Subject: Console for our server racks

Hello,

We run server rooms where most racks have no screen. We need a rack console: a pull-out drawer with a fold-up screen, keyboard and touchpad, and a KVM switch for eight servers on Cat5 cables with dongles. We expect to take 3,000 a year.

It must take one unit of a 19-inch rack to EIA-310, with a body under 450 mm wide. Our racks measure 686 to 1,067 mm between the front and rear post faces. The cabinet door closes 40 mm in front of the front posts. The console may be 800 mm deep overall and weigh 16 kg. One technician must be able to take it out from the front once the cords are off.

We want a picture of at least 16 inches and a keyboard with a number pad. In use, keyboard and screen must stand wholly in front of the rack. The screen should open to at least 95 degrees and stay at any angle. People lean on these things: allow 80 N on the front edge of the open drawer, and 50 N at the top of the screen pushing it back against its stop. The open drawer must lock, and hold against a 100 N push. Shut, it must not roll out when a rack is wheeled down a 10-degree ramp, yet it should open with a pull of 50 N or less.

Power comes through an IEC C14 inlet at 100 to 240 V, 40 W at most. The room air reaches 35 °C, and we don't want fans or filters to look after. Box, rails, drawer and screen housing must be bonded to mains earth.

At the back we need the eight RJ45 ports and an RJ11 port for updates. Sometimes we use the switch with a separate VGA and PS/2 console, or the built-in console with another computer, so each needs its own VGA and PS/2 sockets.

Regards,
Data centre operations

---

## What one rack unit leaves

A unit is 44.45 mm of rack, so the body is 43.4 mm high. The rails stand 442 mm apart outside, and the guides for the rear brackets bring the width to 449.2 mm, inside the 450 mm opening.

The height is shared in layers. The drawer's pan starts 3.3 mm up, its deck ends at 20 mm and the keycaps at 21.4 mm. The lid with the screen takes 23 to 43.4 mm. The slides are 18 mm high and sit beside the pan, so the lid can reach out over them.

That makes the lid 436.8 mm wide between rail faces 439 mm apart. An 18.5-inch panel, 430.4 mm wide, fits with its bezel and shell. A 19.5-inch picture is about 432 mm wide before its frame, and the frame would not go in.

## A box that stays and a drawer that moves

The switch could ride in the drawer, but then eight Cat5 cables and the mains cord would travel with it. I keep all sockets, the supply and the switch in a fixed box 203 mm deep. Behind the 390 mm pan this leaves a 99 mm gap, which only two 6 mm cables cross. No mains leaves the box. With the handle and the inlet's rocker the depth is 726 mm.

The box holds two boards, one for the switch and one for the console, each with its own VGA and two PS/2 sockets. A short outside jumper joins them in normal use.

## How far the drawer must come

Opened to 105 degrees, the lid and handle reach about 105 mm behind the hinge axis, which lies 358 mm behind the ears' front. The stroke must therefore exceed 463 mm. I choose 490 mm, which leaves about 26 mm after 1.5 mm of play at the lock.

Three-member slides would do this with shorter members, but they are thicker and add a second row of play. There is depth for two-member slides 677 mm long, which keep 184 mm of overlap when open.

The worst section is where the inner member leaves the outer one. With 80 N on the front edge and about 8 kg of drawer, each side carries (80 N × 0.50 m + 80 N × 0.32 m) / 2 = 33 N·m. The runner under the drawer therefore has a tail, 1.5 mm thick and 23 mm high, screwed along the inner member. Alone it would see 33,000 / 135 = 245 N/mm², too much for mild sheet. Sharing with the slide, I estimate about 150 N/mm². That leaves out a screw hole 7 mm from this section, which must be added to the sum before release. The runners are of S350GD, which yields at 350 N/mm².

## Locked open, held shut

A pawl on each runner rides on top of the outer slide member. At full stroke its nose drops about 2 mm in front of that member's end. The contact lies below the pivot, so a push pulls the nose further down. If one pawl takes all 100 N, its 3 mm rivet bends at 100 × 1.9 / 2.65 = 72 N/mm². Pressing the horns frees the drawer.

Shut, the drawer pulls with 80 N × sin 10° = 14 N on the ramp. A positive latch would need a release at the front. Two acetal jaws on the left rail, gripping an arrow head on the runner, need none. As beams 20 mm long they hold about 20 N before friction, and about 27 N with it.

That is too little once the console is out of the rack: carried front down, the drawer pulls with 80 N. Each ear therefore has a tie plate, 3 mm thick. It slides 7.5 mm inwards in front of a tab on the runner, and a nut reached from the front clamps it. At 40 N a side it bends at 40 × 13 / 5.55 = 94 N/mm². In use the plates are parked on the ears.

## A lid that stays anywhere

The lid weighs about 4 kg with its centre 175 mm from the axis, so it needs 6.9 N·m. Gas struts have no room in a 20 mm lid, and detents hold only at set angles. I use friction hinges.

With two rubbing faces a hinge, 1.9 kN of spring force and friction of 0.15, the pair gives only 5.4 N·m. A bronze plate keyed to the base leaf makes it four faces and 10.7 N·m.

A step in the base leaf stops the lid at 105 degrees. A 50 N push at the handle makes 50 × 0.385 = 19 N·m, so both leaves have long feet that spread it into the sheet. Leaves, shaft and keyed washers are C45 with hard nickel on the rubbing faces.

## Cables across the gap

A drag chain needs a lane along the stroke, and box and pan fill the width. Two folding links lie across the gap instead. Their pivots move from 76 to 566 mm apart. With 295 mm links the arm opens to 147 degrees, so it cannot lock straight. The screen cable enters the lid along the hinge axis and is only twisted there.

## Brackets that slide to suit the rack

Each rear bracket is a 560 mm strip that slides under lips on the rail. At 1,067 mm, 165 mm remain engaged; at 686 mm its ear still clears the lips. It also allows removal: with the drawer tied shut and four front screws out, the console draws forward off the brackets.

## Heat and earth

The draw is 30 W, of which the screen takes 17 W; a 45 W open-frame supply covers it. There are no vents, so the steel must shed the heat; how warm supply and panel get is still to be worked out. Mains earth has its own stud. Leads bond cover and rails, and a core in the harness bonds pan and lid. The earth studs' seats are masked from the paint and take toothed washers.

## Making 3,000 a year

Rails, runners, brackets, box, pan, deck and lid are galvanised sheet of 1 to 1.5 mm, punched on a turret, folded and powder coated. That volume does not earn press tools for large sheets. It asks for open corners, holes clear of bends, and 0.5 mm a side between nested sheets for paint and bend scatter.

Links, arm brackets, hinge leaves, pawls and tie plates are laser cut and, where needed, folded. The small discs and washers are blanked. Catch, striker and touchpad frame are moulded with draft. The handle is die-cast zinc, nickel plated, with a bow 27 mm deep.

Slides, panel, scaler, keyboard, touchpad, supply, sockets and standard fasteners are bought.

## Order of assembly

Studs and standoffs are clinched before painting. The box is filled and covered, the slides and runners join the rails, and the rails go on the box, followed by catch and striker. The hinges are stacked and bolted into the shell, then the bezel with its panel closes the lid. The lid is bolted to the pan over the keyboard and touchpad, and the deck goes in with the lid open. The drawer is screwed to the runners, the tie plates go on the ears, and the arm comes last. It carries the harness, whose far ends are plugged in before lid and deck close.

## Check against the brief

- **Rack fit:** not met in the deepest racks, whose sag is still to be tested; 43.4 mm high, 686 to 1,067 mm racks, and 449.2 mm wide, which leaves only 0.8 mm for paint and bend scatter. Their sum is still to be worked out, and the guides must be lower if it is more. In the deepest rack the rear may sag about 3 mm, more than the gap to the unit below. Deep racks need a second, stiffer pair of brackets with less play in the lips, worked out for a sag under 0.5 mm, half that gap; the test must show from what depth.
- **Depth, door, mass:** met; 726 mm, handle 28.5 mm in front of the posts, rated 14.1 kg.
- **Removal from the front:** to be tested; left free, the drawer runs out to its stops first, and one person handles a length of 1.2 m and could drop it. The two tie plates hold the drawer shut to the rails whenever the console is moved, which leaves 0.73 m. They help only if they are set before the front screws come out, so the manual gives that order.
- **Picture, keyboard, sockets:** met; 18.5 inches, number pad, all ports. The servers' dongles aren't in the model yet and must be chosen to match the switch.
- **In front of the rack:** met, by about 26 mm.
- **Lid angle:** met, 105 degrees.
- **Staying at any angle:** to be tested. At friction of 0.10 the hinges give 7.1 N·m against 6.9, with nothing left for wear. Wear of 0.1 mm would leave 6.2 N·m, too little, so the hinges need stronger springs or larger discs. Lifting the lid takes about 46 N.
- **80 N on the drawer:** to be tested; in mild sheet about 150 N/mm² would leave little in hand, and a sideways shove of about 250 N could bring the tails to yield. That is why the runners are of S350GD; the test must include the shove. Its bends, drawn with an inside radius of 1.5 mm, may need a larger one, and the pawls' bosses must be tried in it.
- **50 N on the lid:** to be tested. I expect the sheet round the hinge studs to start yielding at 70 to 100 N.
- **100 N push:** met by calculation; 72 N/mm² in the rivet, whose soft steel yields at about 200 N/mm².
- **Ramp and opening pull:** to be tested, as friction sets both. There is no positive latch, so out of the rack the tie plates must hold the drawer, carried or packed.
- **Power:** met; rated 30 W against 40 W, at 100 to 240 V through a C14 inlet.
- **35 °C without a fan:** to be tested with warm equipment above and below.
- **Earth bonding:** provided for box, cover, rails, pan and lid shell; its resistance is to be tested. Deck, bezel and runners have only screws on painted seats, or the slides' greased balls, as a path to earth, and need masked seats or leads of their own.

## Still open

The model that follows doesn't yet have the second pair of brackets, which holds up release for deep racks only. The stronger hinges, the dongles and the earthing of deck, bezel and runners are missing too, and hold up release for all racks.

design.py (build123d, millimetres) builds the pieces and their assembly, and ends with product, the parts list, where each made piece names the folder of its shop programs. Part 1 of 2:

FILE: design.py
"""1U rack console with an 18.5-inch screen and an 8-port Cat5 KVM switch.

x runs from the rear panel to the rack ears, +y is the operator's right. The large sheet pieces share that origin.
"""
from math import asin, atan2, cos, degrees, hypot, radians, sin, tan

from build123d import *


SIDES = (1, -1)  # right, left
UP, DOWN, FRONT, REAR, RIGHT, LEFT = (0, 0, 1), (0, 0, -1), (1, 0, 0), (-1, 0, 0), (0, 1, 0), (0, -1, 0)
CUT, BASE = Mode.SUBTRACT, (Align.CENTER, Align.CENTER, Align.MIN)
BLACK, BLACK_STEEL = "#1b1b1d paint", "blackened steel"
SLIDE, VIDEO = "ball bearing slide 18 x 9.5 x 677, two members, stroke 490", "HD15 panel socket"
SHEET, RUNNER_SHEET = "galvanised steel DX51D", "galvanised steel S350GD"

# Rails; the ears follow EIA-310, 1U
LENGTH, HALF, HEIGHT, RAIL_T = 693, 221, 43.4, 1.5
EAR_Y, RACK_Y, RACK_PITCH, RACK_SLOT = 482.6 / 2, 465.1 / 2, 31.75, (10, 7)
FLANGE_X, FLANGE_W, LEDGE_W = 241, 28.5, 10
LIP_X, LIP_Z, LIP_L, LIP_H = (18, 112), (11, 38.5), 8, 3.6
LIP_W = 91  # each lip is struck as two lances with a web between
BRACKET_L = 560  # 165 of it stays under the lips in the deepest rack
BRACKET_W = 20  # it fills the lips, whose lanced ramps slope at 45 degrees
BRACKET_ROOT, BRACKET_Y, BRACKET_Z, BRACKET_RIB = 7, HALF + 0.1, sum(LIP_Z) / 2, (5, 1.5)
RIB_X = (10 - BRACKET_L, -20)

# Slides, runners and catch
STROKE, SLIDE_X, SLIDE_Y, SLIDE_Z, SLIDE_H, SLIDE_T = 490, (5, 682), 210, 11, 18, 9.5
INNER_WEB, OUTER_WEB = 3, 3.5  # each web is drawn as thick as its tapped collars
TOOTHED_T = 0.5  # toothed washers lock the screws and bite through the paint
SLIDE_HOLES, RUNNER_HOLES = (10, 210, 325, 445, 636), (400, 520, 650)
SLIDE_SLOT = (4.2, 3.4)  # under the washers
RUNNER_X, RUNNER_W, RUNNER_Z, RUNNER_Y = (242, 682), 16, 1.8, 199
TAIL_X, TAIL_TOP, TAIL_HOLES = (100, 315), 28, (110, 185, 290)
PAWL_X, PAWL_Z, PAWL_T, PAWL_PLAY, PAWL_BOSS = 235, 25.5, 2, 1.5, (8, 2.5)
PAWL_ARM = PAWL_X + STROKE - SLIDE_X[1] - PAWL_PLAY
TIE_AT, TIE_X, TIE_W, TIE_T, TIE_TRAVEL, TAB_W = (229.5, 18.5), (-9.5, 11.5), 8, 3, 7.5, 8.5  # tie plates on the ears, clear of the rack's screws, and the runners' tabs
CATCH_X, CATCH_PITCH, STRIKER_X, STRIKER_PITCH = 209.5, 13, 248, 10
CATCH_H, JAW_X, JAW_Y, JAW_T, PILOT, BOSS_R = 12, 8, 5, 2.2, 2.4, 3
BARB_X, BARB_Y, BARB_GRIP = 28, 3.1, 1.4  # from the catch's rear screw

# Rear box; connector places are (y, z)
BOX_L, BOX_HALF, BOX_T, BOX_TOP, BOX_LIP = 203, 204, 1.2, 41, 12
BOX_FLOOR, BOX_RIM, PCB_T = RAIL_T + BOX_T, BOX_TOP - BOX_T, 1.6
PLAY = 0.5  # a side, between sheets that nest: two coats of paint and the scatter of two bends
SWITCH_X, SWITCH_Y, SWITCH_Z = (2, 108), (-36.5, 150), RAIL_T + 4
SWITCH_HOLES = [(103, -32), (103, 38.5), (103, 145.5), (9, -32), (9, 145.5)]
CONSOLE_X, CONSOLE_Y, CONSOLE_Z = (2, 42), (-88, -37.5), RAIL_T + 6
CONSOLE_HOLES = [(x, y) for x in (7, 20.5) for y in (-83, -42)]
SUPPLY_AT, SUPPLY_PITCH, SUPPLY_Z, INSULATOR_T = (157, 100), (44.5, 139.5), RAIL_T + 6, 0.5
PORTS, PORT_PITCH, PORTS_Y, UPDATE_Y, JACK_H, JACK_L, JACK_PLAY = 8, 14, 62, 128.5, 13, 21, 0.3
SWITCH_DIN_Y, CONSOLE_DIN_Y, DIN_D = (-5.8, -21.2), (-72.5, -54.3), 11.5
VIDEO_AT, VIDEO_PITCH = [(-13.2, 31), (-167.3, 17)], 25
INLET_AT, INLET_CUT, EARTH_AT = (174.5, 22), (38.5, 27.5), (140, 31)
SWITCH_PLUGS = {"power": (100, 10), "console": (100, -14), "video": (40, -28)}
CONSOLE_PLUGS = {"power": (29, -46), "video": (25, -64), "keys": (37, -55), "screen": (37, -75)}
HARNESS_Y, NOTCH_W, NOTCH_Z, CABLE_D = -81, 20, 14, 6
BRIDGE, BOX_BRIDGE, PAN_BRIDGE = (20, 5, 3), (171.5, HARNESS_Y), (320, HARNESS_Y)

# Drawer
PAN_X, PAN_HALF, PAN_T, PAN_LIP = (302, 692), 205, 1.2, 6.8
PAN_Z = RUNNER_Z + RAIL_T
PAN_FLOOR = PAN_Z + PAN_T
DECK_X, DECK_Z, DECK_T = (340, 685), 20, 1
DIMPLE_D, DIMPLE_H = 7, 1.5
DECK_HOLES = [(347, -49), (347, 49), (457, -161.5), (457, -44), (457, 73), (463, 146.5), (618, -161.5), (618, -111.5),
              (618, -2.5), (618, 82.5), (612.5, 146.5), (677.5, -122), (677.5, 122)]
KEYS_X, KEY_PITCH, KEY_ROWS, KEY_BLOCKS = (476, 588), 18.5, (15, 19, 19, 19, 19, 19), ((-186.5, 15), (106, 4))
PAD_AT, PAD_WINDOW, PAD_SIZE, PAD_Z = (638, -58), (80, 78), (66, 64), 17.8
PAD_WALL, PAD_SLOT = 1.8, (14, 6)
LAMPS = [(417, 160 + 17 * i) for i in (-1, 0, 1)]
INPUT_X, INPUT_Y, INPUT_Z = (366, 428), (104, 192), DECK_Z - 5 - PCB_T
INPUT_PLUGS = {"harness": (392, INPUT_Y[0]), "keyboard": (INPUT_X[1], 126), "touchpad": (INPUT_X[1], 168.5)}
INPUT_CORNER = (412.5, 154)  # the board is cut away behind and to the right of this, clear of the hinge's rib
INPUT_HOLES = [(371, 109), (371, 149), (423, 109), (423, 187)]

# Lid and hinges
LID_X, LID_Z, SHELL_T, BEZEL_T = (327.5, LENGTH), 23, 1.2, 1
PANEL, PICTURE, PANEL_X, GASKET_T = (254.6, 430.4, 10.5), (231.5, 411), 554, 3
BEZEL_HALF, PANEL_Z = PANEL[1] / 2 + PLAY + BEZEL_T, LID_Z + BEZEL_T + GASKET_T * 2 / 3  # the foam is squeezed by a third
LID_HALF = BEZEL_HALF + PLAY + SHELL_T
BEZEL_X, LID_NOTCH = (LID_X[0] + SHELL_T + PLAY, LID_X[1] - SHELL_T - PLAY), (HARNESS_Y + 1, 40, 8)  # notch: its middle, width and depth in the bezel
KEYPAD_AT, KEYPAD_WINDOW, BUTTON_PITCH, BUTTON_D, BUTTON_BOARD = (390, -75), (20, 106), 19.5, 12, (46, 130)
BUTTON_PLUG, SWITCH_H = (0, BUTTON_BOARD[1] / 2), 1.5
BUTTON_HOLES = [(x, y) for x in (-18.5, 18.5) for y in (-30, 30)]
SCALER_AT, SCALER_PITCH, LID_BOARD_Z = (385, 90), (52, 92), LID_Z + 5
HANDLE_Z, HANDLE_RISE, HANDLE_HALF, HANDLE_PITCH, HANDLE_TAP, HANDLE_T = 33, 27, 73, 122, 6, 5
BOW_X = HANDLE_RISE - HANDLE_T / 2
BOW_R = ((HANDLE_HALF - 8) ** 2 + BOW_X ** 2) / (2 * BOW_X)
HINGE_X, HINGE_Y, HINGE_Z, LID_ANGLE, LEAF_T, LEAF_R = 335, 160, 31.4, 105, 2, 3  # fully out and open, the lid stays 26 in front of the ears
SHAFT_D, SHAFT_FLATS, SHAFT_L, SHAFT_THREAD, SHAFT_CHAMFER, SHAFT_HEAD = 6, 5, 27, 12, 0.7, (10, 3.5)
HINGE_BORE, DISC_D, DISC_T, WASHER_T, SPRINGS_T = 6.2, 12, 1, 1.5, 7.6
PLATE_T, PLATE_W, PLATE_DROP = 1.5, 8, 16.5
PLATE_Y = -1.5 * LEAF_T - DISC_T  # the lid leaf's inboard face, from the base leaf's middle
BASE_FOOT, BASE_W, BASE_STUDS = (-30, 115), 42, [(-12, 35), (107, 19), (107, 35)]  # from the hinge
LEAF_FOOT, LEAF_STUDS = (-5, 88), [(8, 46), (66, 46), (81, 46)]  # from the hinge
FOOT_Z = HEIGHT - SHELL_T - LEAF_T - HINGE_Z  # underside of the lid leaf's foot, over the axis

# Cable arm
LINK_L, LINK_W, LINK_T, ELBOW, LINK_RIB = 295, 11.5, 1.5, 12.5, 8.5
PIVOT_Y, PIVOT_OUT, LINK_Z, SHOULDER, ARM_HOLES = -111.5, 11.5, 15, 3, (10, -6.5)
RIVET_D, SHOULDER_D, RIVET_HEAD, RIVET_ROUND, RIVET_TAIL = 3, 4, (6.5, 1.6), 1.3, (4.6, 1.2)
TIES_AT = (120, 198, 278)
SLACK_AT = (LINK_L + 11, 6)  # the upper cable's loop at the elbow, along and outside each link
ARM_HALF = (PAN_X[0] - BOX_L) / 2 - PIVOT_OUT
ARM_ANGLE = degrees(asin(ARM_HALF / hypot(LINK_L, ELBOW)) - atan2(ELBOW, LINK_L))
DRAWER_LINK = Pos(PAN_X[0] - PIVOT_OUT, PIVOT_Y, LINK_Z) * Rot(0, 0, 90 + ARM_ANGLE)
BOX_LINK = Pos(BOX_L + PIVOT_OUT, PIVOT_Y, LINK_Z + SHOULDER) * Rot(0, 0, 90 - ARM_ANGLE)
PIVOTS = [BOX_LINK, DRAWER_LINK * Pos(LINK_L, ELBOW), DRAWER_LINK]
ARM_BRACKETS = [Pos(BOX_L, PIVOT_Y, LINK_Z + 2 * SHOULDER), Pos(PAN_X[0], PIVOT_Y, LINK_Z + SHOULDER) * Rot(0, 0, 180)]


def seat(point, up):
    """The place of a fastener: its bearing face at point, its own z along up."""
    return Plane(point, z_dir=up).location


def corners(centre, pitch):
    return [(centre[0] + i * pitch[0] / 2, centre[1] + j * pitch[1] / 2) for i in SIDES for j in SIDES]


def on_panel(y, z, x=0):
    """A place on the rear panel: x to the right and y up as seen from behind, z out of the box."""
    return Plane((x, y, z), x_dir=LEFT, z_dir=REAR).location


SLIDES = [Pos(0, s * SLIDE_Y, SLIDE_Z) * Rot(90 - 90 * s, 0, 0) for s in SIDES]
SLIDE_SCREWS = [seat((x, s * HALF, SLIDE_Z), (0, s, 0)) for s in SIDES for x in SLIDE_HOLES]
RUNNER_SCREWS = [seat((x, s * (SLIDE_Y - RAIL_T), SLIDE_Z), (0, -s, 0)) for s in SIDES for x in RUNNER_HOLES]
TAIL_SCREWS = [seat((x, s * (SLIDE_Y - RAIL_T), SLIDE_Z), (0, -s, 0)) for s in SIDES for x in TAIL_HOLES]
PAWL_SEATS = [seat((PAWL_X, s * (SLIDE_Y - RAIL_T), PAWL_Z), (0, s, 0)) for s in SIDES]
PAWL_PIVOTS = [seat((PAWL_X, s * (SLIDE_Y + PAWL_BOSS[1] + SHOULDER), PAWL_Z), (0, -s, 0)) for s in SIDES]
TIE_STUDS = [Plane((LENGTH - RAIL_T, s * TIE_AT[0], TIE_AT[1]), x_dir=(0, s, 0), z_dir=FRONT).location for s in SIDES]
BOX_SCREWS = [seat((x, s * 198, 0), DOWN) for s in SIDES for x in (84, 178)]
PAN_SCREWS = [seat((x, s * RUNNER_Y, RUNNER_Z), DOWN) for s in SIDES for x in (312, 484, 676)]
CATCH_SCREWS = [seat((CATCH_X + x, -RUNNER_Y, 0), DOWN) for x in (0, CATCH_PITCH)]
STRIKER_SEATS = [seat((STRIKER_X + x, s * RUNNER_Y, RUNNER_Z), DOWN) for s in SIDES for x in (0, STRIKER_PITCH)]
COVER_SCREWS = [Pos(x, s * y, BOX_TOP) for x in (8, BOX_L - 8) for s in SIDES for y in (58, 125)]
CLIP_SCREW = seat((167, -132, RAIL_T), DOWN)
EARTH_SCREW = on_panel(*EARTH_AT, -1)
JACK_SCREWS = [on_panel(y + s * VIDEO_PITCH / 2, z) for y, z in VIDEO_AT for s in SIDES]
SHORT_POSTS = [Pos(*p, RAIL_T) for p in SWITCH_HOLES]
TALL_POSTS = [Pos(*p, RAIL_T) for p in CONSOLE_HOLES + corners(SUPPLY_AT, SUPPLY_PITCH)]
# Earth studs, each with the way its lug points, its axis and its sheet: mains earth alone, four more in the box and its cover, rails, pan, lid
EARTH = [((55, BOX_HALF, 24), FRONT, LEFT, BOX_T), ((140, -BOX_HALF, 18), FRONT, RIGHT, BOX_T), *[((BOX_L - BOX_T, s * 197, 20), UP, FRONT, BOX_T) for s in SIDES],
         ((BOX_L - 8, HARNESS_Y, BOX_TOP), REAR, DOWN, BOX_T), *[((FLANGE_X - 8, s * RUNNER_Y, HEIGHT), REAR, DOWN, RAIL_T) for s in SIDES],
         ((351, -186.5, PAN_Z), FRONT, UP, PAN_T), ((340, 30, HEIGHT), LEFT, DOWN, SHELL_T)]
EARTH_STUDS = [Plane(at, way, up).location for at, way, up, t in EARTH]
EARTH_SEATS = [p * Pos(0, 0, t) for p, (*_, t) in zip(EARTH_STUDS, EARTH)]
CLIP_STUDS = [Pos(351, -120.5, PAN_Z) * Rot(0, 0, 180), Plane((349, -20, HEIGHT), LEFT, DOWN).location]
ARM_SCREWS = [b * seat((LINK_T, s * ARM_HOLES[0], ARM_HOLES[1]), FRONT) for b in ARM_BRACKETS for s in SIDES]
DECK_SCREWS = [seat((*p, PAN_Z + DIMPLE_H), DOWN) for p in DECK_HOLES]
DECK_POSTS = [seat((*p, DECK_Z), DOWN) for p in DECK_HOLES]
INPUT_POSTS = [seat((*p, DECK_Z), DOWN) for p in INPUT_HOLES]
LID_POSTS = [Pos(*KEYPAD_AT, LID_Z) * Pos(*p) for p in BUTTON_HOLES] + [Pos(*p, LID_Z) for p in corners(SCALER_AT, SCALER_PITCH)]
PAN_STUDS = [Pos(HINGE_X + x, s * (HINGE_Y + y), PAN_Z) for s in SIDES for x, y in BASE_STUDS]
SHELL_STUDS = [seat((HINGE_X + x, s * (HINGE_Y + y), HEIGHT), DOWN) for s in SIDES for x, y in LEAF_STUDS]
LID_SCREWS = [seat((x, y, 31), up) for x, up, ys in ((LID_X[1], FRONT, (101, -101)), (LID_X[0], REAR, (190, 0, -190))) for y in ys]
PANEL_SCREWS = [seat((PANEL_X + x, s * BEZEL_HALF, 31), (0, s, 0)) for s in SIDES for x in (-90, 90)]
HANDLE_SCREWS = [seat((LID_X[1] - SHELL_T, s * HANDLE_PITCH / 2, HANDLE_Z), REAR) for s in SIDES]


# Sheet metal features

def block(x, y, z, mode=Mode.ADD):
    """A box between limits on each axis."""
    with Locations((sum(x) / 2, sum(y) / 2, sum(z) / 2)):
        Box(abs(x[1] - x[0]), abs(y[1] - y[0]), abs(z[1] - z[0]), mode=mode)


def fold(plane, corner, legs, span, t, r=None):
    """A right-angle bend of inside radius r or t: its outside corner and signed legs in plane, between two offsets of it."""
    (u, v), (a, b), r = corner, legs, r or t
    inside = (u + t * a / abs(a), v + t * b / abs(b))
    with BuildSketch(plane.offset(min(span))) as section:
        Polygon((u + a, v), corner, (u, v + b), (inside[0], v + b), inside, (u + a, inside[1]), align=None)
        for at, radius in ((corner, r + t), (inside, r)):
            fillet(section.vertices().sort_by_distance(at)[0], radius)
    extrude(section.sketch, max(span) - min(span), dir=plane.z_dir)


def tray(x, half, floor, rear, front, side, t):
    """A floor with four walls that end at the given heights; the end walls close the corners."""
    bend = 2 * t if side > floor else -2 * t
    for s in SIDES:
        fold(Plane.YZ, (s * half, floor), (-s * half, side - floor), (x[0] + 2 * t, x[1] - 2 * t), t)
    for end, rim, s in ((x[0], rear, 1), (x[1], front, -1)):
        fold(Plane.XZ, (end, floor), (s * 3 * t, rim - floor), (2 * t - half, half - 2 * t), t)
        block((end, end + s * t), (-half, half), (floor + bend, rim))


def holes(places, d, depth=3):
    with Locations(*places):
        Cylinder(d / 2, 2 * depth, mode=CUT)


def slide_slots(xs, y):
    """Slots in the web at y take up the scatter of the slide's tapped holes."""
    with BuildSketch(Plane.XZ.offset(-y)) as slots:
        with Locations(*[(x, SLIDE_Z) for x in xs]):
            SlotOverall(*SLIDE_SLOT)
    extrude(slots.sketch, RAIL_T, both=True, mode=CUT)


def sink_size(t):
    """Rim and hole of the countersink for an M3 head; in 1 mm sheet the head stands 0.2 proud."""
    return {1: (5, 3.6), 1.2: (5.4, 3.7), 1.5: (5.4, 3.4)}[t]


def countersinks(places, t):
    d, hole = sink_size(t)
    with Locations(*places):
        CounterSinkHole(hole / 2, d / 2, t + 0.01, 90)


def collar_height(t):
    return 1.1 if t == 1 else 1.2


def collars(places, under, t, d=3):
    """Extruded and tapped collars in a sheet whose near face lies so far under each screw's seat."""
    tips = [p * Pos(0, 0, -under - t - collar_height(t)) for p in places]
    with Locations(*tips):
        Cylinder((d + t) / 2, collar_height(t), align=BASE)
        Cylinder(d / 2, collar_height(t) + t, align=BASE, mode=CUT)


def dimples(places, d, h, t):
    """Embosses with a flat top of diameter d; each place lies on the sheet's hollow side."""
    for z, mode in ((t, Mode.ADD), (0, CUT)):
        with Locations(*[p * Pos(0, 0, z) for p in places]):
            Cone(d / 2 + h, d / 2, h, align=BASE, mode=mode)


def bridge(at, z, t):
    """A lanced bridge for a cable tie."""
    (x, y), (l, w, h) = at, BRIDGE
    block((x - l / 2, x + l / 2), (y - w / 2, y + w / 2), (z, z + t), CUT)
    line = [(x - l / 2, z), (x - l / 2 + h, z + h), (x + l / 2 - h, z + h), (x + l / 2, z)]
    with BuildSketch(Plane.XZ.offset(-y)) as section:
        Polygon(*line, *[(u, v + t) for u, v in line[::-1]], align=None)
    extrude(section.sketch, w / 2, both=True)


def ear(x, y, neck):
    """A rack ear in front of x, bent out of a web whose inner face lies at y."""
    fold(Plane.XY, (x, y), (-3 * RAIL_T, 4 * RAIL_T), neck, RAIL_T)
    with BuildSketch(Plane.YZ.offset(x - RAIL_T)) as plate:
        with Locations((y + 3 * RAIL_T, 0)):
            Rectangle(EAR_Y - y - 3 * RAIL_T, HEIGHT, align=Align.MIN)
        fillet(plate.vertices().group_by(Axis.X)[-1], 3)
        with Locations(*[(RACK_Y, (HEIGHT + s * RACK_PITCH) / 2) for s in SIDES]):
            SlotOverall(*RACK_SLOT, mode=CUT)
    extrude(plate.sketch, RAIL_T)


def left(piece):
    return mirror(piece, Plane.XZ)


# Frame

def make_right_rail():
    t = RAIL_T
    with BuildPart() as rail:
        block((2 * t, LENGTH - 2 * t), (HALF - t, HALF), (2 * t, HEIGHT - 2 * t))
        block((FLANGE_X + 2 * t, LENGTH - 2 * t), (HALF - t, HALF), (2 * t, HEIGHT))
        fold(Plane.YZ, (HALF, HEIGHT), (-FLANGE_W, -3 * t), (2 * t, FLANGE_X), t)
        fold(Plane.YZ, (HALF, 0), (-FLANGE_W, 3 * t), (2 * t, FLANGE_X), t)
        fold(Plane.YZ, (HALF, 0), (-LEDGE_W, 2.5 * t), (FLANGE_X, LENGTH - 2 * t), t)
        fold(Plane.XY, (0, HALF), (3 * t, -LEDGE_W), (2 * t, HEIGHT - 2 * t), t)
        fillet(rail.edges().filter_by(Axis.X).group_by(SortBy.LENGTH)[0].group_by(Axis.Y)[0], 3)
        block((FLANGE_X, FLANGE_X + 2 * t), (HALF - t, HALF), (HEIGHT - 3 * t, HEIGHT), CUT)  # bend relief
        ear(LENGTH, HALF - t, (2 * t, HEIGHT))
        knee, tip = t / 2 * tan(radians(22.5)), LIP_L - LIP_H * (2 ** 0.5 - 1)
        lip = [(-t, 0), (-t, knee), (LIP_H - t, LIP_H + knee), (LIP_H - t, tip), (LIP_H, tip), (LIP_H, LIP_H - knee), (0, -knee)]
        for x in LIP_X:  # lanced lips guide the rear bracket
            for root, s in zip(LIP_Z, SIDES):
                block((x, x + LIP_W), (HALF - t, HALF), (root, root + s * LIP_L), CUT)
                with BuildSketch(Plane.YZ.offset(x)):
                    Polygon(*[(HALF + y, root + s * z) for y, z in lip][::s], align=None)
                extrude(amount=LIP_W, dir=FRONT)
        holes(SLIDE_SCREWS[2:3], 3.4)  # the middle screw locates the slide
        slide_slots(SLIDE_HOLES[:2] + SLIDE_HOLES[3:], HALF)
        holes(EARTH_STUDS[5:6] + TIE_STUDS[:1], 4)
        countersinks(BOX_SCREWS, t)
    return rail.part


def make_left_rail():
    with BuildPart() as rail:
        add(left(make_right_rail()))
        countersinks(CATCH_SCREWS, RAIL_T)
    return rail.part

def make_left_rear_bracket():
    """It slides under the rail's lips from behind, over the slide's screws, for racks 686 to 1067 deep."""
    t, y, neck, (wide, high) = RAIL_T, BRACKET_Y, BRACKET_Z - BRACKET_W / 2, BRACKET_RIB
    with BuildPart() as bracket:
        with BuildSketch(Plane.XZ.offset(-y - t)) as strip:
            with Locations((-2 * t, BRACKET_Z)):
                Rectangle(BRACKET_L - 2 * t, BRACKET_W, align=(Align.MAX, Align.CENTER))
            fillet(strip.vertices().group_by(Axis.X)[0], 3)
            with Locations((-2 * t, HEIGHT)):
                Rectangle(BRACKET_ROOT, HEIGHT - neck, align=Align.MAX)
        extrude(amount=t)
        ear(0, y, (neck, HEIGHT))
        for face, mode in ((y + t, Mode.ADD), (y, CUT)):  # embossed rib
            with BuildSketch(Plane((sum(RIB_X) / 2, face, BRACKET_Z), FRONT, RIGHT)):
                SlotOverall(RIB_X[1] - RIB_X[0] + 2 * high, wide + 2 * high)
            extrude(amount=high, taper=45, mode=mode)
    return bracket.part


def make_right_rear_bracket():
    return left(make_left_rear_bracket())

def make_right_runner():
    """Its tail carries the pawl, and doubles the slide's inner member where that leaves the outer one."""
    t, web = RAIL_T, (SLIDE_Y - RAIL_T, SLIDE_Y)
    with BuildPart() as runner:
        fold(Plane.YZ, (SLIDE_Y, RUNNER_Z), (-RUNNER_W, 17), RUNNER_X, t)
        block(TAIL_X, web, (RUNNER_Z + 2 * t, TAIL_TOP))
        block((PAWL_X - 12, PAWL_X + 12), web, (TAIL_TOP, PAWL_Z + 10))
        fold(Plane.XY, (PAN_X[1], web[0]), (RUNNER_X[1] - PAN_X[1], TAB_W), (RUNNER_Z + 4 * t, RUNNER_Z + 17), t)  # tab for the tie plate
        dimples(PAWL_SEATS[:1], *PAWL_BOSS, t)
        countersinks(PAN_SCREWS + STRIKER_SEATS + TAIL_SCREWS, t)
        holes([Pos(STRIKER_X + STRIKER_PITCH / 2, RUNNER_Y + s * 2.5, RUNNER_Z) for s in SIDES], 2)
        slide_slots(RUNNER_HOLES, SLIDE_Y)
        holes(PAWL_SEATS, RIVET_D + 0.1, 5)
    return runner.part


def make_left_runner():
    return left(make_right_runner())


def make_tie_plate():
    """Parked on the ear in use; slid inwards and clamped, it bars the runner's tab and holds the drawer shut."""
    with BuildPart() as plate:
        with BuildSketch():
            with Locations((sum(TIE_X) / 2, 0)):
                RectangleRounded(TIE_X[1] - TIE_X[0], TIE_W, 1.5)
            with Locations((TIE_TRAVEL / 2, 0)):
                SlotCenterToCenter(TIE_TRAVEL, 4.3, mode=CUT)
        extrude(amount=TIE_T)
    return plate.part


def ball_rows(x, d, mode):
    with BuildSketch(Plane.YZ.offset(x[0])) as rows:
        with Locations(*[(4.5, s * (SLIDE_H / 2 - 2)) for s in SIDES]):
            Circle(d / 2)
    extrude(rows.sketch, x[1] - x[0], mode=mode)


def make_slide_outer():
    with BuildPart() as member:
        block(SLIDE_X, (2, SLIDE_T), (-SLIDE_H / 2, SLIDE_H / 2))
        fillet(member.edges().filter_by(Axis.X).group_by(Axis.Y)[-1], 2)
        block(SLIDE_X, (0, SLIDE_T - OUTER_WEB), (1.9 - SLIDE_H / 2, SLIDE_H / 2 - 1.9), CUT)
        ball_rows((SLIDE_X[0] + 5, SLIDE_X[1] - 4), 2.6, CUT)  # the ends of the races are the stops
        holes([seat((x, SLIDE_T, 0), RIGHT) for x in SLIDE_HOLES], 3, OUTER_WEB + 1)
    return member.part


def make_slide_inner():
    x = (SLIDE_X[0] + 3, SLIDE_X[1] + 2)
    with BuildPart() as member:
        block(x, (0, 5.8), (2 - SLIDE_H / 2, SLIDE_H / 2 - 2))
        fillet(member.edges().filter_by(Axis.X).group_by(Axis.Y)[0], 1.5)
        ball_rows((SLIDE_X[0] + 5, SLIDE_X[1] - 4 - STROKE), 2.4, Mode.ADD)  # balls and cage are drawn as ribs on this member
        block(x, (INNER_WEB, SLIDE_T), (3.5 - SLIDE_H / 2, SLIDE_H / 2 - 3.5), CUT)
        holes([seat((x, 0, 0), RIGHT) for x in TAIL_HOLES + RUNNER_HOLES], 3, INNER_WEB + 1)
    return member.part


def make_lock_pawl():
    """Its heavy nose rides on top of the slide and drops in front of the outer member's end at full stroke; a finger on its horn lifts it"""
    nose, toe, belly = -PAWL_ARM, SLIDE_Z + SLIDE_H / 2 - PAWL_Z, -4.5
    with BuildPart() as pawl:
        with BuildSketch(Plane.XZ) as outline:
            Polygon((nose, toe), (nose + 8, toe), (nose + 12, belly), (10, belly), (21, 6), (21, 11), (12, 11), (5, 5), (nose, 9), align=None)
            fillet([v for v in outline.vertices() if v.Y > 0], 2)
            Circle(SHOULDER_D / 2 + 0.1, mode=CUT)
        extrude(amount=PAWL_T / 2, both=True)
    return pawl.part


def screw_bosses(plan, pitch):
    """Two bosses for thread-forming screws, blended into the rib of the plan."""
    with Locations((0, 0), (pitch, 0)):
        Circle(BOSS_R)
        Circle(PILOT / 2, mode=CUT)
    fillet([v for v in plan.vertices() if abs(abs(v.Y) - PILOT / 2) < 0.01], 0.5)


def make_catch():
    """Two jaws that hold the drawer shut with about 27 N on their 45 degree barbs."""
    rib, back, outside = PILOT / 2, JAW_X - 3, JAW_Y + JAW_T
    with BuildPart() as catch:
        with BuildSketch() as plan:
            half = [(0, rib), (back, rib), (back, outside), (BARB_X - 1.6, outside), (BARB_X + 0.4, BARB_Y + 3.1), (BARB_X + 2.8, outside - 0.6), (BARB_X + 4, JAW_Y - 0.2),
                    (BARB_X, BARB_Y), (BARB_X - JAW_Y + BARB_Y, JAW_Y), (JAW_X, JAW_Y), (JAW_X, rib), (CATCH_PITCH, rib)]
            Polygon(*[(x, -y) for x, y in half], *half[::-1], align=None)
            fillet([v for v in plan.vertices() if v.X > CATCH_PITCH + 1], 0.6)
            fillet([v for v in plan.vertices() if back - 0.1 < v.X < JAW_X + 0.1 and abs(v.Y) > JAW_Y - 0.1], 1.5)
            screw_bosses(plan, CATCH_PITCH)
        extrude(amount=CATCH_H, taper=0.5)
    return catch.part


def make_striker():
    """The arrow head that the catch grips, with a lead-in of 25 degrees."""
    rib, wide = PILOT / 2, BARB_Y + BARB_GRIP
    crest = CATCH_X + BARB_X - BARB_GRIP - 0.2 - STRIKER_X
    with BuildPart() as striker:
        with BuildSketch() as plan:
            half = [(crest - 6, wide - 6 * tan(radians(25))), (crest, wide), (crest + wide - rib, rib), (STRIKER_PITCH, rib)]
            Polygon(*[(x, -y) for x, y in half], *half[::-1], align=None)
            fillet([v for v in plan.vertices() if v.X < crest + 0.1], 0.6)
            with Locations((crest - 1.2, 0)):
                Circle(1.8, mode=CUT)
            screw_bosses(plan, STRIKER_PITCH)
        extrude(amount=CATCH_H - RUNNER_Z, taper=0.5)
    return striker.part


# Rear box

def dee(wide, high):
    """The outline of a D-subminiature shell, wide side up."""
    with BuildSketch(mode=Mode.PRIVATE) as outline:
        Trapezoid(wide, high, 80, rotation=180)
        fillet(outline.vertices(), high / 4)
    return outline.sketch


def harness_notch(x):
    block((x - 2, x + 2), (HARNESS_Y - NOTCH_W / 2, HARNESS_Y + NOTCH_W / 2), (NOTCH_Z, HEIGHT), CUT)


def make_box_tray():
    t, wall, top = BOX_T, BOX_RIM - 2 * BOX_T, SWITCH_Z + PCB_T + JACK_H + JACK_PLAY
    with BuildPart() as box:
        tray((0, BOX_L), BOX_HALF, RAIL_T, wall, wall, BOX_RIM - PLAY, t)
        for x, s in zip((0, BOX_L), SIDES):  # lips, left bare where the cover is screwed to them
            fold(Plane.XZ, (x, BOX_RIM), (s * BOX_LIP, -3 * t), (2 * t - BOX_HALF, BOX_HALF - 2 * t), t)
        harness_notch(BOX_L)
        block((BOX_L - BOX_LIP, BOX_L), (HARNESS_Y - NOTCH_W / 2 - 5, HARNESS_Y + NOTCH_W / 2 + 5), (wall, BOX_RIM), CUT)  # way in for the grommet
        for x, y in SWITCH_HOLES + CONSOLE_HOLES:
            if x < BOX_LIP:  # way in for a board screw and its driver
                block((3 * t, BOX_LIP), (y - 5, y + 5), (wall, BOX_RIM), CUT)
        block((0, t), (PORTS_Y - 58.5, UPDATE_Y + 7.2), (SWITCH_Z + PCB_T - JACK_PLAY, top), CUT)  # RJ45 and RJ11 jacks
        for s in SIDES:
            block((0, t), (PORTS_Y + s * 43.3, PORTS_Y + s * 45.7), (top, top + 2.4), CUT)
        holes([on_panel(y, z + PCB_T + JACK_H / 2) for ys, z in ((SWITCH_DIN_Y, SWITCH_Z), (CONSOLE_DIN_Y, CONSOLE_Z)) for y in ys], DIN_D + 0.5)
        with BuildSketch(*[on_panel(*p) for p in VIDEO_AT]):
            add(dee(19, 9.6))  # HD15
        with BuildSketch(on_panel(*INLET_AT)):
            Rectangle(*INLET_CUT)  # IEC 60320 C14 with switch
        extrude(amount=-t, mode=CUT)
        holes(JACK_SCREWS, 3.2)
        holes(SHORT_POSTS + TALL_POSTS, 4.2)
        holes(EARTH_STUDS[:4], 4)
        countersinks([CLIP_SCREW], t)
        collars(COVER_SCREWS, t, t)
        collars(BOX_SCREWS, RAIL_T, t)
        collars(ARM_SCREWS[:2], LINK_T, t)
        collars([EARTH_SCREW], 1, t, 4)
        bridge(BOX_BRIDGE, RAIL_T, t)
    return box.part


def make_box_cover():
    """With its screws out it slides 170 back under the rails' flanges, on its earth lead, and lays open the supply and the harness plugs."""
    t, half = BOX_T, BOX_HALF + PLAY + BOX_T
    with BuildPart() as cover:
        block((0, BOX_L), (2 * t - half, half - 2 * t), (BOX_RIM, BOX_TOP))
        for s in SIDES:
            fold(Plane.YZ, (s * half, BOX_TOP), (-s * 3 * t, -10), (BOX_LIP, BOX_L - BOX_LIP), t)
        countersinks(COVER_SCREWS, t)
        holes(EARTH_STUDS[4:5], 4)
    return cover.part


def make_insulator():
    """Lies under the supply"""
    with BuildPart() as sheet:
        with BuildSketch():
            RectangleRounded(62, 158, 3)
            with GridLocations(*SUPPLY_PITCH, 2, 2):
                Circle(2.5, mode=CUT)
        extrude(amount=INSULATOR_T)
    return sheet.part


def bare_board(x, y, fixings):
    with BuildPart() as board:
        block(x, y, (0, PCB_T))
        holes([Pos(*p) for p in fixings], 3.2)
    return board.part


def make_switch_board():
    return bare_board(SWITCH_X, SWITCH_Y, SWITCH_HOLES)


def make_console_board():
    return bare_board(CONSOLE_X, CONSOLE_Y, CONSOLE_HOLES)


def make_input_board():
    with BuildPart() as board:
        add(bare_board(INPUT_X, INPUT_Y, INPUT_HOLES))
        block((INPUT_X[0], INPUT_CORNER[0]), (INPUT_CORNER[1], INPUT_Y[1]), (0, PCB_T), CUT)
        fillet(board.edges().filter_by(Axis.Z).sort_by_distance(INPUT_CORNER)[0], 2)
    return board.part


def make_button_board():
    return bare_board(*[(-n / 2, n / 2) for n in BUTTON_BOARD], BUTTON_HOLES)


def make_jack(ports, mouth, width):
    """A shielded modular jack, latch down. RJ45: mouth 11.9 x 6.8, latch slots 6.3 and 4.06, catch 4 deep, stop 12.5."""
    with BuildPart() as jack:
        block((0, JACK_L), (-width / 2, width / 2), (0, JACK_H))
        for y in [(i - (ports - 1) / 2) * PORT_PITCH for i in range(ports)]:
            for x, wide, z in ((0, mouth, (4.2, 11)), (0, 6.3, (2.7, 4.2)), (0, 4.06, (0.6, 2.7)), (4, 6.3, (0.6, 2.7))):
                block((x, 12.5), (y - wide / 2, y + wide / 2), z, CUT)
        for y in [(i - ports / 2) * PORT_PITCH for i in range(1, ports)]:  # the shield's spring tabs press on the panel's bare edge
            block((0, 5), (y - 1.5, y + 1.5), (JACK_H, JACK_H + JACK_PLAY + 0.03))
    return jack.part


def make_din_socket():
    """Mini-DIN 6."""
    with BuildPart() as socket:
        block((-7, 7), (-JACK_H / 2, JACK_H / 2), (-15, -2))
        Cylinder(DIN_D / 2, 2, align=(Align.CENTER, Align.CENTER, Align.MAX))
        with BuildSketch():
            Circle(4.8)
            Circle(4.2, mode=CUT)
            with Locations(*[(s * x, y) for s in SIDES for x, y in ((2, 2), (2.9, -0.4), (1.2, -2.6))]):
                Circle(0.5)
            with Locations((0, 1)):
                Rectangle(1.3, 2.4)
        extrude(amount=-7, mode=CUT)
    return socket.part


def make_video_shell():
    """HD15 socket: its flange lies behind the panel."""
    with BuildPart() as shell:
        with BuildSketch():
            RectangleRounded(30.8, 12.5, 1.5)
        extrude(amount=-4)
        extrude(dee(17.4, 8.2), 5.8, dir=UP)
        extrude(dee(16.2, 7.2), 6, both=True, mode=CUT)
        holes([Pos(s * VIDEO_PITCH / 2, 0) for s in SIDES], 3, 4)
    return shell.part


def make_video_insert():
    with BuildPart() as insert:
        extrude(dee(16.2, 7.2), 5.8, both=True)
        holes([Pos((i - 2 + (0.25 if row else -0.25)) * 2.29, row * 1.98, 5.8) for row in (-1, 0, 1) for i in range(5)], 1, 4)
    return insert.part


def make_inlet():
    """IEC 60320 C14: recess 24.25 x 16.3, pins 2 x 4 and 14 apart, earth 4 off and 3 longer."""
    w, h, x = INLET_CUT[0] / 2 - 0.1, INLET_CUT[1] / 2 - 0.1, -9.7
    with BuildPart() as inlet:
        with BuildSketch():
            RectangleRounded(41, 31, 2)
        extrude(amount=2.4)
        block((-w, w), (-h, h), (-24, 0))
        for s in SIDES:  # snap arms
            block((2, 14), (s * (h - 2.2), s * (h - 1)), (-14, -1), CUT)
            with BuildSketch(Plane.YZ.offset(4)):
                Polygon(*[(s * h, -BOX_T), (s * h, -6), (s * (h + 0.6), -BOX_T)][::s], align=None)
            extrude(amount=8, dir=FRONT)
        with BuildSketch(Plane.XY.offset(2.4)) as recess:
            with Locations((x, 0)):
                Rectangle(16.3, 24.25)
            chamfer(recess.vertices().group_by(Axis.X)[0], 4.5)
        extrude(amount=-18, mode=CUT)
        for dx, y, tip in ((2, 7, -3.6), (2, -7, -3.6), (-2, 0, -0.6)):
            block((x + dx - 2, x + dx + 2), (y - 1, y + 1), (-16, tip))
            block((x + dx - 2.4, x + dx + 2.4), (y - 0.4, y + 0.4), (-31, -24))
        for y in (5, -5):  # the switch's tabs
            block((6.9, 11.7), (y - 0.4, y + 0.4), (-31, -24))
        block((2, 16.6), (-11, 11), (2.4, 3))
        with BuildSketch(Plane.YZ.offset(4)):  # rocker
            Polygon((-8, 3), (8, 3), (8, 3.4), (0, 3.8), (-8, 5.5), align=None)
        extrude(amount=10.6)
    return inlet.part


def make_supply():
    with BuildPart() as supply:
        block((-26.5, 26.5), (-76, 76), (0, PCB_T))
        holes([Pos(*p) for p in corners((0, 0), SUPPLY_PITCH)], 3.4)
        block((-13, 13), (-14, 14), (PCB_T, 24))
        for x, y in (((-24, -21), (-55, -5)), ((21, 24), (0, 50))):
            block(x, y, (PCB_T, 26))
        for y in SIDES:
            block((-8, 8), (y * 64, y * 72), (PCB_T, 12))
        with Locations((-5, 36, PCB_T), (-5, -32, PCB_T), (12, -42, PCB_T)):
            Cylinder(8, 22, align=BASE)
    return supply.part


def make_grommet():
    """A U of edging that clips over the harness notch."""
    w = NOTCH_W / 2
    with BuildPart() as grommet:
        block((-1.8, 1.8), (-w - 3, w + 3), (-2, 10))
        block((-2, 2), (1.2 - w, w - 1.2), (1, 10), CUT)
        for s in SIDES:
            block((-0.6, 0.6), (s * w, s * (w + 3)), (0, 10), CUT)
        block((-0.6, 0.6), (-w - 3, w + 3), (-2, 0), CUT)
    return grommet.part


# Drawer

def make_pan():
    t, rim = PAN_T, DECK_Z - DECK_T
    with BuildPart() as pan:
        tray(PAN_X, PAN_HALF, PAN_Z, rim, rim - 2 * t, rim, t)
        fold(Plane.XZ, (PAN_X[1], rim), (-PAN_LIP, -3 * t), (2 * t - PAN_HALF, PAN_HALF - 2 * t), t)
        harness_notch(PAN_X[0])
        block((323, 340), (-55.5, -34.5), (PAN_Z, PAN_FLOOR), CUT)  # window
        dimples([Pos(*p, PAN_Z) for p in DECK_HOLES], DIMPLE_D, DIMPLE_H, t)
        holes(DECK_SCREWS, 3.4)
        holes(PAN_STUDS + EARTH_STUDS[7:8], 4)
        holes(CLIP_STUDS[:1], 3)
        collars(PAN_SCREWS, RAIL_T, t)
        collars(ARM_SCREWS[2:], LINK_T, t)
        bridge(PAN_BRIDGE, PAN_Z, t)
    return pan.part


def make_deck():
    t, z = DECK_T, (DECK_Z - 8, DECK_Z)
    with BuildPart() as deck:
        for x, s in zip(DECK_X, SIDES):
            fold(Plane.XZ, (x, DECK_Z), (6 * s, -7), (2 - PAN_HALF, PAN_HALF - 2), t)
        block((DECK_X[0] + 2 * t, DECK_X[1] - 2 * t), (-PAN_HALF, PAN_HALF), (DECK_Z - t, DECK_Z))
        for y, keys in KEY_BLOCKS:
            block(KEYS_X, (y - 1, y + keys * KEY_PITCH + 1), z, CUT)
        with Locations((*PAD_AT, DECK_Z)):
            Box(*PAD_WINDOW, 2 * t, mode=CUT)
        for s in SIDES:
            block((DECK_X[0], HINGE_X + 19.5), (s * (HINGE_Y - 2), s * (HINGE_Y + 2)), z, CUT)
        holes([Pos(*p, DECK_Z) for p in LAMPS], 3.2)
        holes(DECK_POSTS, 5.4)
        holes(INPUT_POSTS, 4.2)
    return deck.part


def make_keyboard():
    letters = ([1] * 15, [1] * 15, [1.5, *[1] * 11, 1.5, 1], [1.75, *[1] * 10, 2.25, 1], [2.25, *[1] * 9, 1.75, 1, 1], [1.25, 1, 1, 1, 4.75, *[1] * 6])
    with BuildPart() as keyboard:
        block((KEYS_X[0] - 5, KEYS_X[1] + 5), (-193, 187), (PAN_FLOOR, DECK_Z - DECK_T))
        for y, keys in KEY_BLOCKS:
            block((KEYS_X[0] + 0.2, KEYS_X[1] - 0.2), (y - 0.8, y + keys * KEY_PITCH + 0.8), (DECK_Z - DECK_T, DECK_Z - 0.4))
        with BuildSketch(Plane.XY.offset(DECK_Z - 0.4)):
            for (y, keys), rows in zip(KEY_BLOCKS, (letters, [*[[1] * 4] * 5, [2, 1, 1]])):
                for r, row in enumerate(rows):
                    for k, units in enumerate(row):
                        with Locations((KEYS_X[0] + 2 + sum(KEY_ROWS[:r]), y + 1 + sum(row[:k]) * KEY_PITCH)):
                            Rectangle(KEY_ROWS[r] - 2, units * KEY_PITCH - 2, align=Align.MIN)
            with Locations(*[(KEYS_X[0] + 2 + sum(KEY_ROWS[:r]), KEY_BLOCKS[1][0] + 1 + 3 * KEY_PITCH) for r in (2, 4)]):  # plus and enter
                Rectangle(2 * KEY_ROWS[-1] - 2, KEY_PITCH - 2, align=Align.MIN)
        extrude(amount=1.8)
    return keyboard.part

def make_touchpad_frame():
    """Its skirt stands on the pan, its shoulder lies under the deck."""
    (l, w), wall, shoulder, top = PAD_WINDOW, PAD_WALL, DECK_Z - DECK_T - PAN_FLOOR, DECK_Z + 0.4 - PAN_FLOOR
    floor = PAD_Z - PAN_FLOOR
    with BuildPart() as frame:
        for size, z, taper, mode in (((l + 5, w + 5), (0, shoulder), 1, Mode.ADD), ((l - 0.3, w - 0.3), (shoulder, top), 1, Mode.ADD),
                                     ((l + 5 - 2 * wall, w + 5 - 2 * wall), (0, shoulder - wall), 1, CUT),
                                     ((l - 0.3 - 2 * wall, w - 0.3 - 2 * wall), (shoulder - wall, top - wall), 1, CUT),
                                     ((PAD_SIZE[0] + 2 * wall, PAD_SIZE[1] + 2 * wall), (floor - wall, top - wall), -1, Mode.ADD),
                                     (PAD_SIZE, (floor, top), -1, CUT), (PAD_SLOT, (floor - wall, floor), 1, CUT)):
            with BuildSketch(Plane.XY.offset(z[0])):
                RectangleRounded(*size, 1)
            extrude(amount=z[1] - z[0], taper=taper, mode=mode)
        for z in (shoulder - wall, top - wall):
            fillet(frame.faces().filter_by(Plane.XY).filter_by_position(Axis.Z, z - 0.01, z + 0.01).edges(), 0.4)
        block((-PAD_SLOT[0] / 2, PAD_SLOT[0] / 2), (w / 2, w / 2 + 3), (0, 3), CUT)  # way out for the flat cable
    return frame.part


def make_touchpad():
    l, w = PAD_SIZE[0] / 2 - 0.6, PAD_SIZE[1] / 2 - 0.6
    with BuildPart() as pad:
        block((-l, l), (-w, w), (0, 1.2))
        for s in SIDES:
            block((l - 14, l), (s * 0.4, s * w), (1.2, 1.8))
    return pad.part


def make_lamp():
    with BuildPart() as lamp:
        Cylinder(1.9, 1, align=BASE)
        Cylinder(1.5, 5.1, align=BASE)
        fillet(lamp.edges().sort_by(Axis.Z)[-1], 1.4)
    return lamp.part


# Hinges

def double_d(d, flats):
    with BuildSketch(mode=Mode.PRIVATE) as outline:
        Circle(d / 2)
        Rectangle(d + 1, flats, mode=Mode.INTERSECT)
    return outline.sketch


def opened(u, z):
    """Where a point of the lid, u in front of the axis and z over it, lies when the lid is fully open."""
    a = radians(LID_ANGLE)
    return u * cos(a) - z * sin(a), u * sin(a) + z * cos(a)

def make_right_base_leaf():
    """A step in its blade stops the lid leaf's rear edge; the long foot under the deck spreads that load"""
    t, floor, (rear, front) = LEAF_T, PAN_FLOOR - HINGE_Z, BASE_FOOT
    root, rib, rib_end = floor + t + LEAF_R, floor + 8, 75
    with BuildPart() as leaf:
        with BuildSketch(Plane.XZ):
            Polygon((rear, root), (rib_end, root), (rib_end, rib), (27, rib), (18, -12.4), (4, 5.1), (-6, 2.5), opened(0, 7.2), opened(LEAF_FOOT[0], FOOT_Z - 1),
                    opened(LEAF_FOOT[0], FOOT_Z + 3), (-14, -15), (rear, rib), align=None)
            Circle(6.5)
            Circle(HINGE_BORE / 2, mode=CUT)
            with Locations((0, PLATE_T / 2 - PLATE_DROP)):  # takes the friction plate's lug
                Rectangle(PLATE_W + 0.2, t, mode=CUT)
        extrude(amount=t / 2, both=True)
        fold(Plane.YZ, (-t / 2, floor), (BASE_W + t / 2, 3 * t), (rear, rib_end), t, LEAF_R)
        block((rib_end, front), (3 * t, BASE_W), (floor, floor + t))
        for x, y in (((rear, -19), 35.5), ((8, 34), 18)):  # room for a pan screw and the earth lug
            block(x, (y, BASE_W), (floor, floor + t), CUT)
        holes([Pos(*p, floor) for p in BASE_STUDS], 4.5)
    return leaf.part


def make_left_base_leaf():
    return left(make_right_base_leaf())


def make_right_lid_leaf():
    """Its foot reaches over the base leaf to the shell's side wall"""
    t, y, front = LEAF_T, PLATE_Y, LEAF_FOOT[1]
    with BuildPart() as leaf:
        with BuildSketch(Plane.XZ.offset(-y - t)) as blade:
            Polygon((-6, FOOT_Z - LEAF_R), (-6, -6.5), (14, -6.5), (front, -2), (front, FOOT_Z - LEAF_R), align=None)
            fillet(blade.vertices().group_by(Axis.Y)[0], 5)
            add(double_d(SHAFT_D + 0.15, SHAFT_FLATS + 0.15), mode=CUT)
        extrude(amount=t)
        fold(Plane.YZ, (y, FOOT_Z + t), (58, -3 * t), LEAF_FOOT, t, LEAF_R)
        holes([Pos(*p, FOOT_Z) for p in LEAF_STUDS], 4.5)
    return leaf.part


def make_left_lid_leaf():
    return left(make_right_lid_leaf())


def make_hinge_shaft():
    """M6 at the tip; the flats key it to the lid leaf and both washers."""
    with BuildPart() as shaft:
        Cylinder(SHAFT_D / 2, SHAFT_L, align=(Align.CENTER, Align.CENTER, Align.MAX))
        chamfer(shaft.edges().sort_by(Axis.Z)[0], SHAFT_CHAMFER)
        for s in SIDES:
            block((-SHAFT_D, SHAFT_D), (s * SHAFT_FLATS / 2, s * SHAFT_D), (-SHAFT_L, 0), CUT)
        Cylinder(SHAFT_HEAD[0] / 2, SHAFT_HEAD[1], align=BASE)
    return shaft.part


def ring(d, bore, t):
    with BuildPart() as part:
        Cylinder(d / 2, t, align=BASE)
        Hole(bore / 2)
    return part.part


def make_friction_disc():
    return ring(DISC_D, SHAFT_D + 0.2, DISC_T)


def make_friction_plate():
    """Its lug stands in the base leaf, so that both of its faces rub"""
    t = PLATE_T
    with BuildPart() as plate:
        fold(Plane.YZ, (0, -PLATE_DROP), (t - PLATE_Y + 3, PLATE_DROP), (-PLATE_W / 2, PLATE_W / 2), t, 2 * t)
        with BuildSketch(Plane.XZ):
            Circle(DISC_D / 2)
        extrude(amount=-t)
        holes([seat((0, 0, 0), RIGHT)], HINGE_BORE)
    return plate.part


def make_keyed_washer():
    with BuildPart() as washer:
        with BuildSketch():
            Circle(DISC_D / 2)
            add(double_d(SHAFT_D + 0.15, SHAFT_FLATS + 0.15), mode=CUT)
        extrude(amount=WASHER_T)
    return washer.part


# Lid

def make_lid_shell():
    with BuildPart() as shell:
        tray(LID_X, LID_HALF, HEIGHT, LID_Z + 2, LID_Z, LID_Z, SHELL_T)
        for y, wide in (*[(s * (HINGE_Y - 2.25), 8.5) for s in SIDES], LID_NOTCH[:2]):
            block((LID_X[0], LID_X[0] + 3.5), (y - wide / 2, y + wide / 2), (LID_Z, HEIGHT), CUT)
        holes(SHELL_STUDS + EARTH_STUDS[8:], 4)
        holes(CLIP_STUDS[1:], 3)
        holes(HANDLE_SCREWS, 3.4)
        countersinks(LID_SCREWS, SHELL_T)
    return shell.part


def make_bezel():
    t, x, z, (y, wide, deep) = BEZEL_T, BEZEL_X, (LID_Z, HEIGHT), LID_NOTCH
    with BuildPart() as bezel:
        tray(x, BEZEL_HALF, LID_Z, LID_Z + 12.5, LID_Z + 12.5, LID_Z + 12.5, t)
        with Locations((PANEL_X, 0, LID_Z)):
            Box(*PICTURE, 2 * t, mode=CUT)
        with Locations((*KEYPAD_AT, LID_Z)):
            Box(*KEYPAD_WINDOW, 2 * t, mode=CUT)
        for s in SIDES:
            block((x[0], HINGE_X + 7), (s * (HINGE_Y - 23), s * (HINGE_Y + 9)), z, CUT)
            block((x[0], HINGE_X + 31), (s * (HINGE_Y - 2), s * (HINGE_Y + 2)), z, CUT)
            block((x[1] - t, x[1]), (s * (HANDLE_PITCH / 2 - 5), s * (HANDLE_PITCH / 2 + 5)), (HANDLE_Z - 4, HEIGHT), CUT)
        block((x[0], x[0] + deep), (y - wide / 2, y + wide / 2), z, CUT)
        holes(LID_POSTS, 4.2)
        countersinks(PANEL_SCREWS, t)
        collars(LID_SCREWS, SHELL_T + PLAY, t)
    return bezel.part


def make_edging():
    """A strip that clips over the bezel's edge where the harness enters the lid"""
    half = LID_NOTCH[1] / 2 - 0.5
    with BuildPart() as edging:
        block((-0.8, 3), (-half, half), (-0.8, BEZEL_T + 0.8))
        block((0, 3), (-half, half), (0, BEZEL_T), CUT)
    return edging.part


def make_gasket():
    """Dust foam between bezel and panel, at its free thickness"""
    with BuildPart() as gasket:
        with BuildSketch():
            Rectangle(PICTURE[0] + 16, PICTURE[1] + 16)
            Rectangle(PICTURE[0] + 2, PICTURE[1] + 2, mode=CUT)
        extrude(amount=GASKET_T)
    return gasket.part


def make_panel():
    with BuildPart() as panel:
        block((PANEL_X - PANEL[0] / 2, PANEL_X + PANEL[0] / 2), (-PANEL[1] / 2, PANEL[1] / 2), (PANEL_Z, PANEL_Z + PANEL[2]))
        holes(PANEL_SCREWS, 3, 6.5)
    return panel.part


def make_scaler():
    with BuildPart() as scaler:
        block((-30, 30), (-50, 50), (0, PCB_T))
        holes([Pos(*p) for p in corners((0, 0), SCALER_PITCH)], 3.2)
        for x, y, z in (((-10, 10), (-7, 7), 4.5), ((-18, 18), (-49, -43), 7), ((22, 28), (-20, 20), 7), ((-15, 5), (25, 40), 7.5)):
            block(x, y, (PCB_T, z))
    return scaler.part


def make_keypad():
    """Five buttons on a mat; a peg behind each presses its switch."""
    (l, w), high = KEYPAD_WINDOW, LID_BOARD_Z - LID_Z - BEZEL_T
    with BuildPart() as keypad:
        block((-l / 2 - 3, l / 2 + 3), (-w / 2 - 3, w / 2 + 3), (0, high))
        block((0.1 - l / 2, l / 2 - 0.1), (0.1 - w / 2, w / 2 - 0.1), (-0.4, 0))  # sits in the bezel's window
        block((-l / 2, l / 2), (-w / 2, w / 2), (0.8, high), CUT)
        with GridLocations(0, BUTTON_PITCH, 1, 5):
            Cylinder(BUTTON_D / 2, 1.4, align=(Align.CENTER, Align.CENTER, Align.MAX))
            Cylinder(1.5, high - SWITCH_H - 0.2, align=BASE)
        fillet(keypad.edges().group_by(Axis.Z)[0], 0.6)
    return keypad.part


def make_bow():
    """The handle's bow, which thickens towards its feet."""
    with BuildPart() as bow:
        for angle in range(-51, 52, 17):
            a, flare = radians(angle), (angle / 42) ** 2
            with BuildSketch(Plane((BOW_X - BOW_R * (1 - cos(a)), BOW_R * sin(a), 0), x_dir=(cos(a), sin(a), 0), z_dir=(-sin(a), cos(a), 0))):
                Ellipse((HANDLE_T + 4.5 * flare) / 2, (8.5 + 3.5 * flare) / 2)
        loft()
        split(bisect_by=Plane.YZ)
    return bow.part


def make_handle():
    feet = [seat((0, s * HANDLE_PITCH / 2, 0), REAR) for s in SIDES]
    with BuildPart() as handle:
        add(make_bow())
        holes(feet, 2.5, HANDLE_TAP + 0.9)
        holes(feet, 3, HANDLE_TAP)
    return handle.part


# Cable arm

def link(elbow_hole):
    t, w = LINK_T, LINK_W / 2
    with BuildPart() as part:
        with BuildSketch() as outline:
            Polygon((0, -w), (LINK_L + 8, -w), (LINK_L + 8, ELBOW), (LINK_L - 8, ELBOW), (LINK_L - 8, w), (0, w), align=None)
            fillet(outline.vertices().group_by(Axis.X)[-1].sort_by(Axis.Y)[0], 6)
            Circle(w)
            with Locations((LINK_L, ELBOW)):
                Circle(8)
        extrude(amount=t)
        for x in ((14, 25), (TIES_AT[0] - 4, TIES_AT[-1] + 4)):  # a guard tab and a stiffening rib, each between reliefs
            block((x[0] - t, x[1] + t), (w - 3.5, w), (0, t), CUT)
            fold(Plane.YZ, (w + 0.5, 0), (-4.5, LINK_RIB), x, t)
        holes([Pos()], SHOULDER_D + 0.2)
        holes([Pos(LINK_L, ELBOW)], elbow_hole)
    return part.part


def make_drawer_link():
    return link(SHOULDER_D + 0.2)


def make_box_link():
    return left(link(RIVET_D + 0.1))


def make_arm_bracket():
    t, (y, z) = LINK_T, ARM_HOLES
    with BuildPart() as bracket:
        with BuildSketch(Plane.YZ):
            with Locations((0, z)):
                SlotCenterToCenter(2 * y, 8.5)
        extrude(amount=t)
        fold(Plane.XZ, (0, t), (PIVOT_OUT + 5.5, z - t), (-5.5, 5.5), t)
        fillet(bracket.edges().filter_by(Axis.Z).group_by(Axis.X)[-1], 5)
        holes([Pos(PIVOT_OUT, 0)], RIVET_D + 0.1)
        countersinks([seat((t, s * y, z), FRONT) for s in SIDES], t)
    return bracket.part
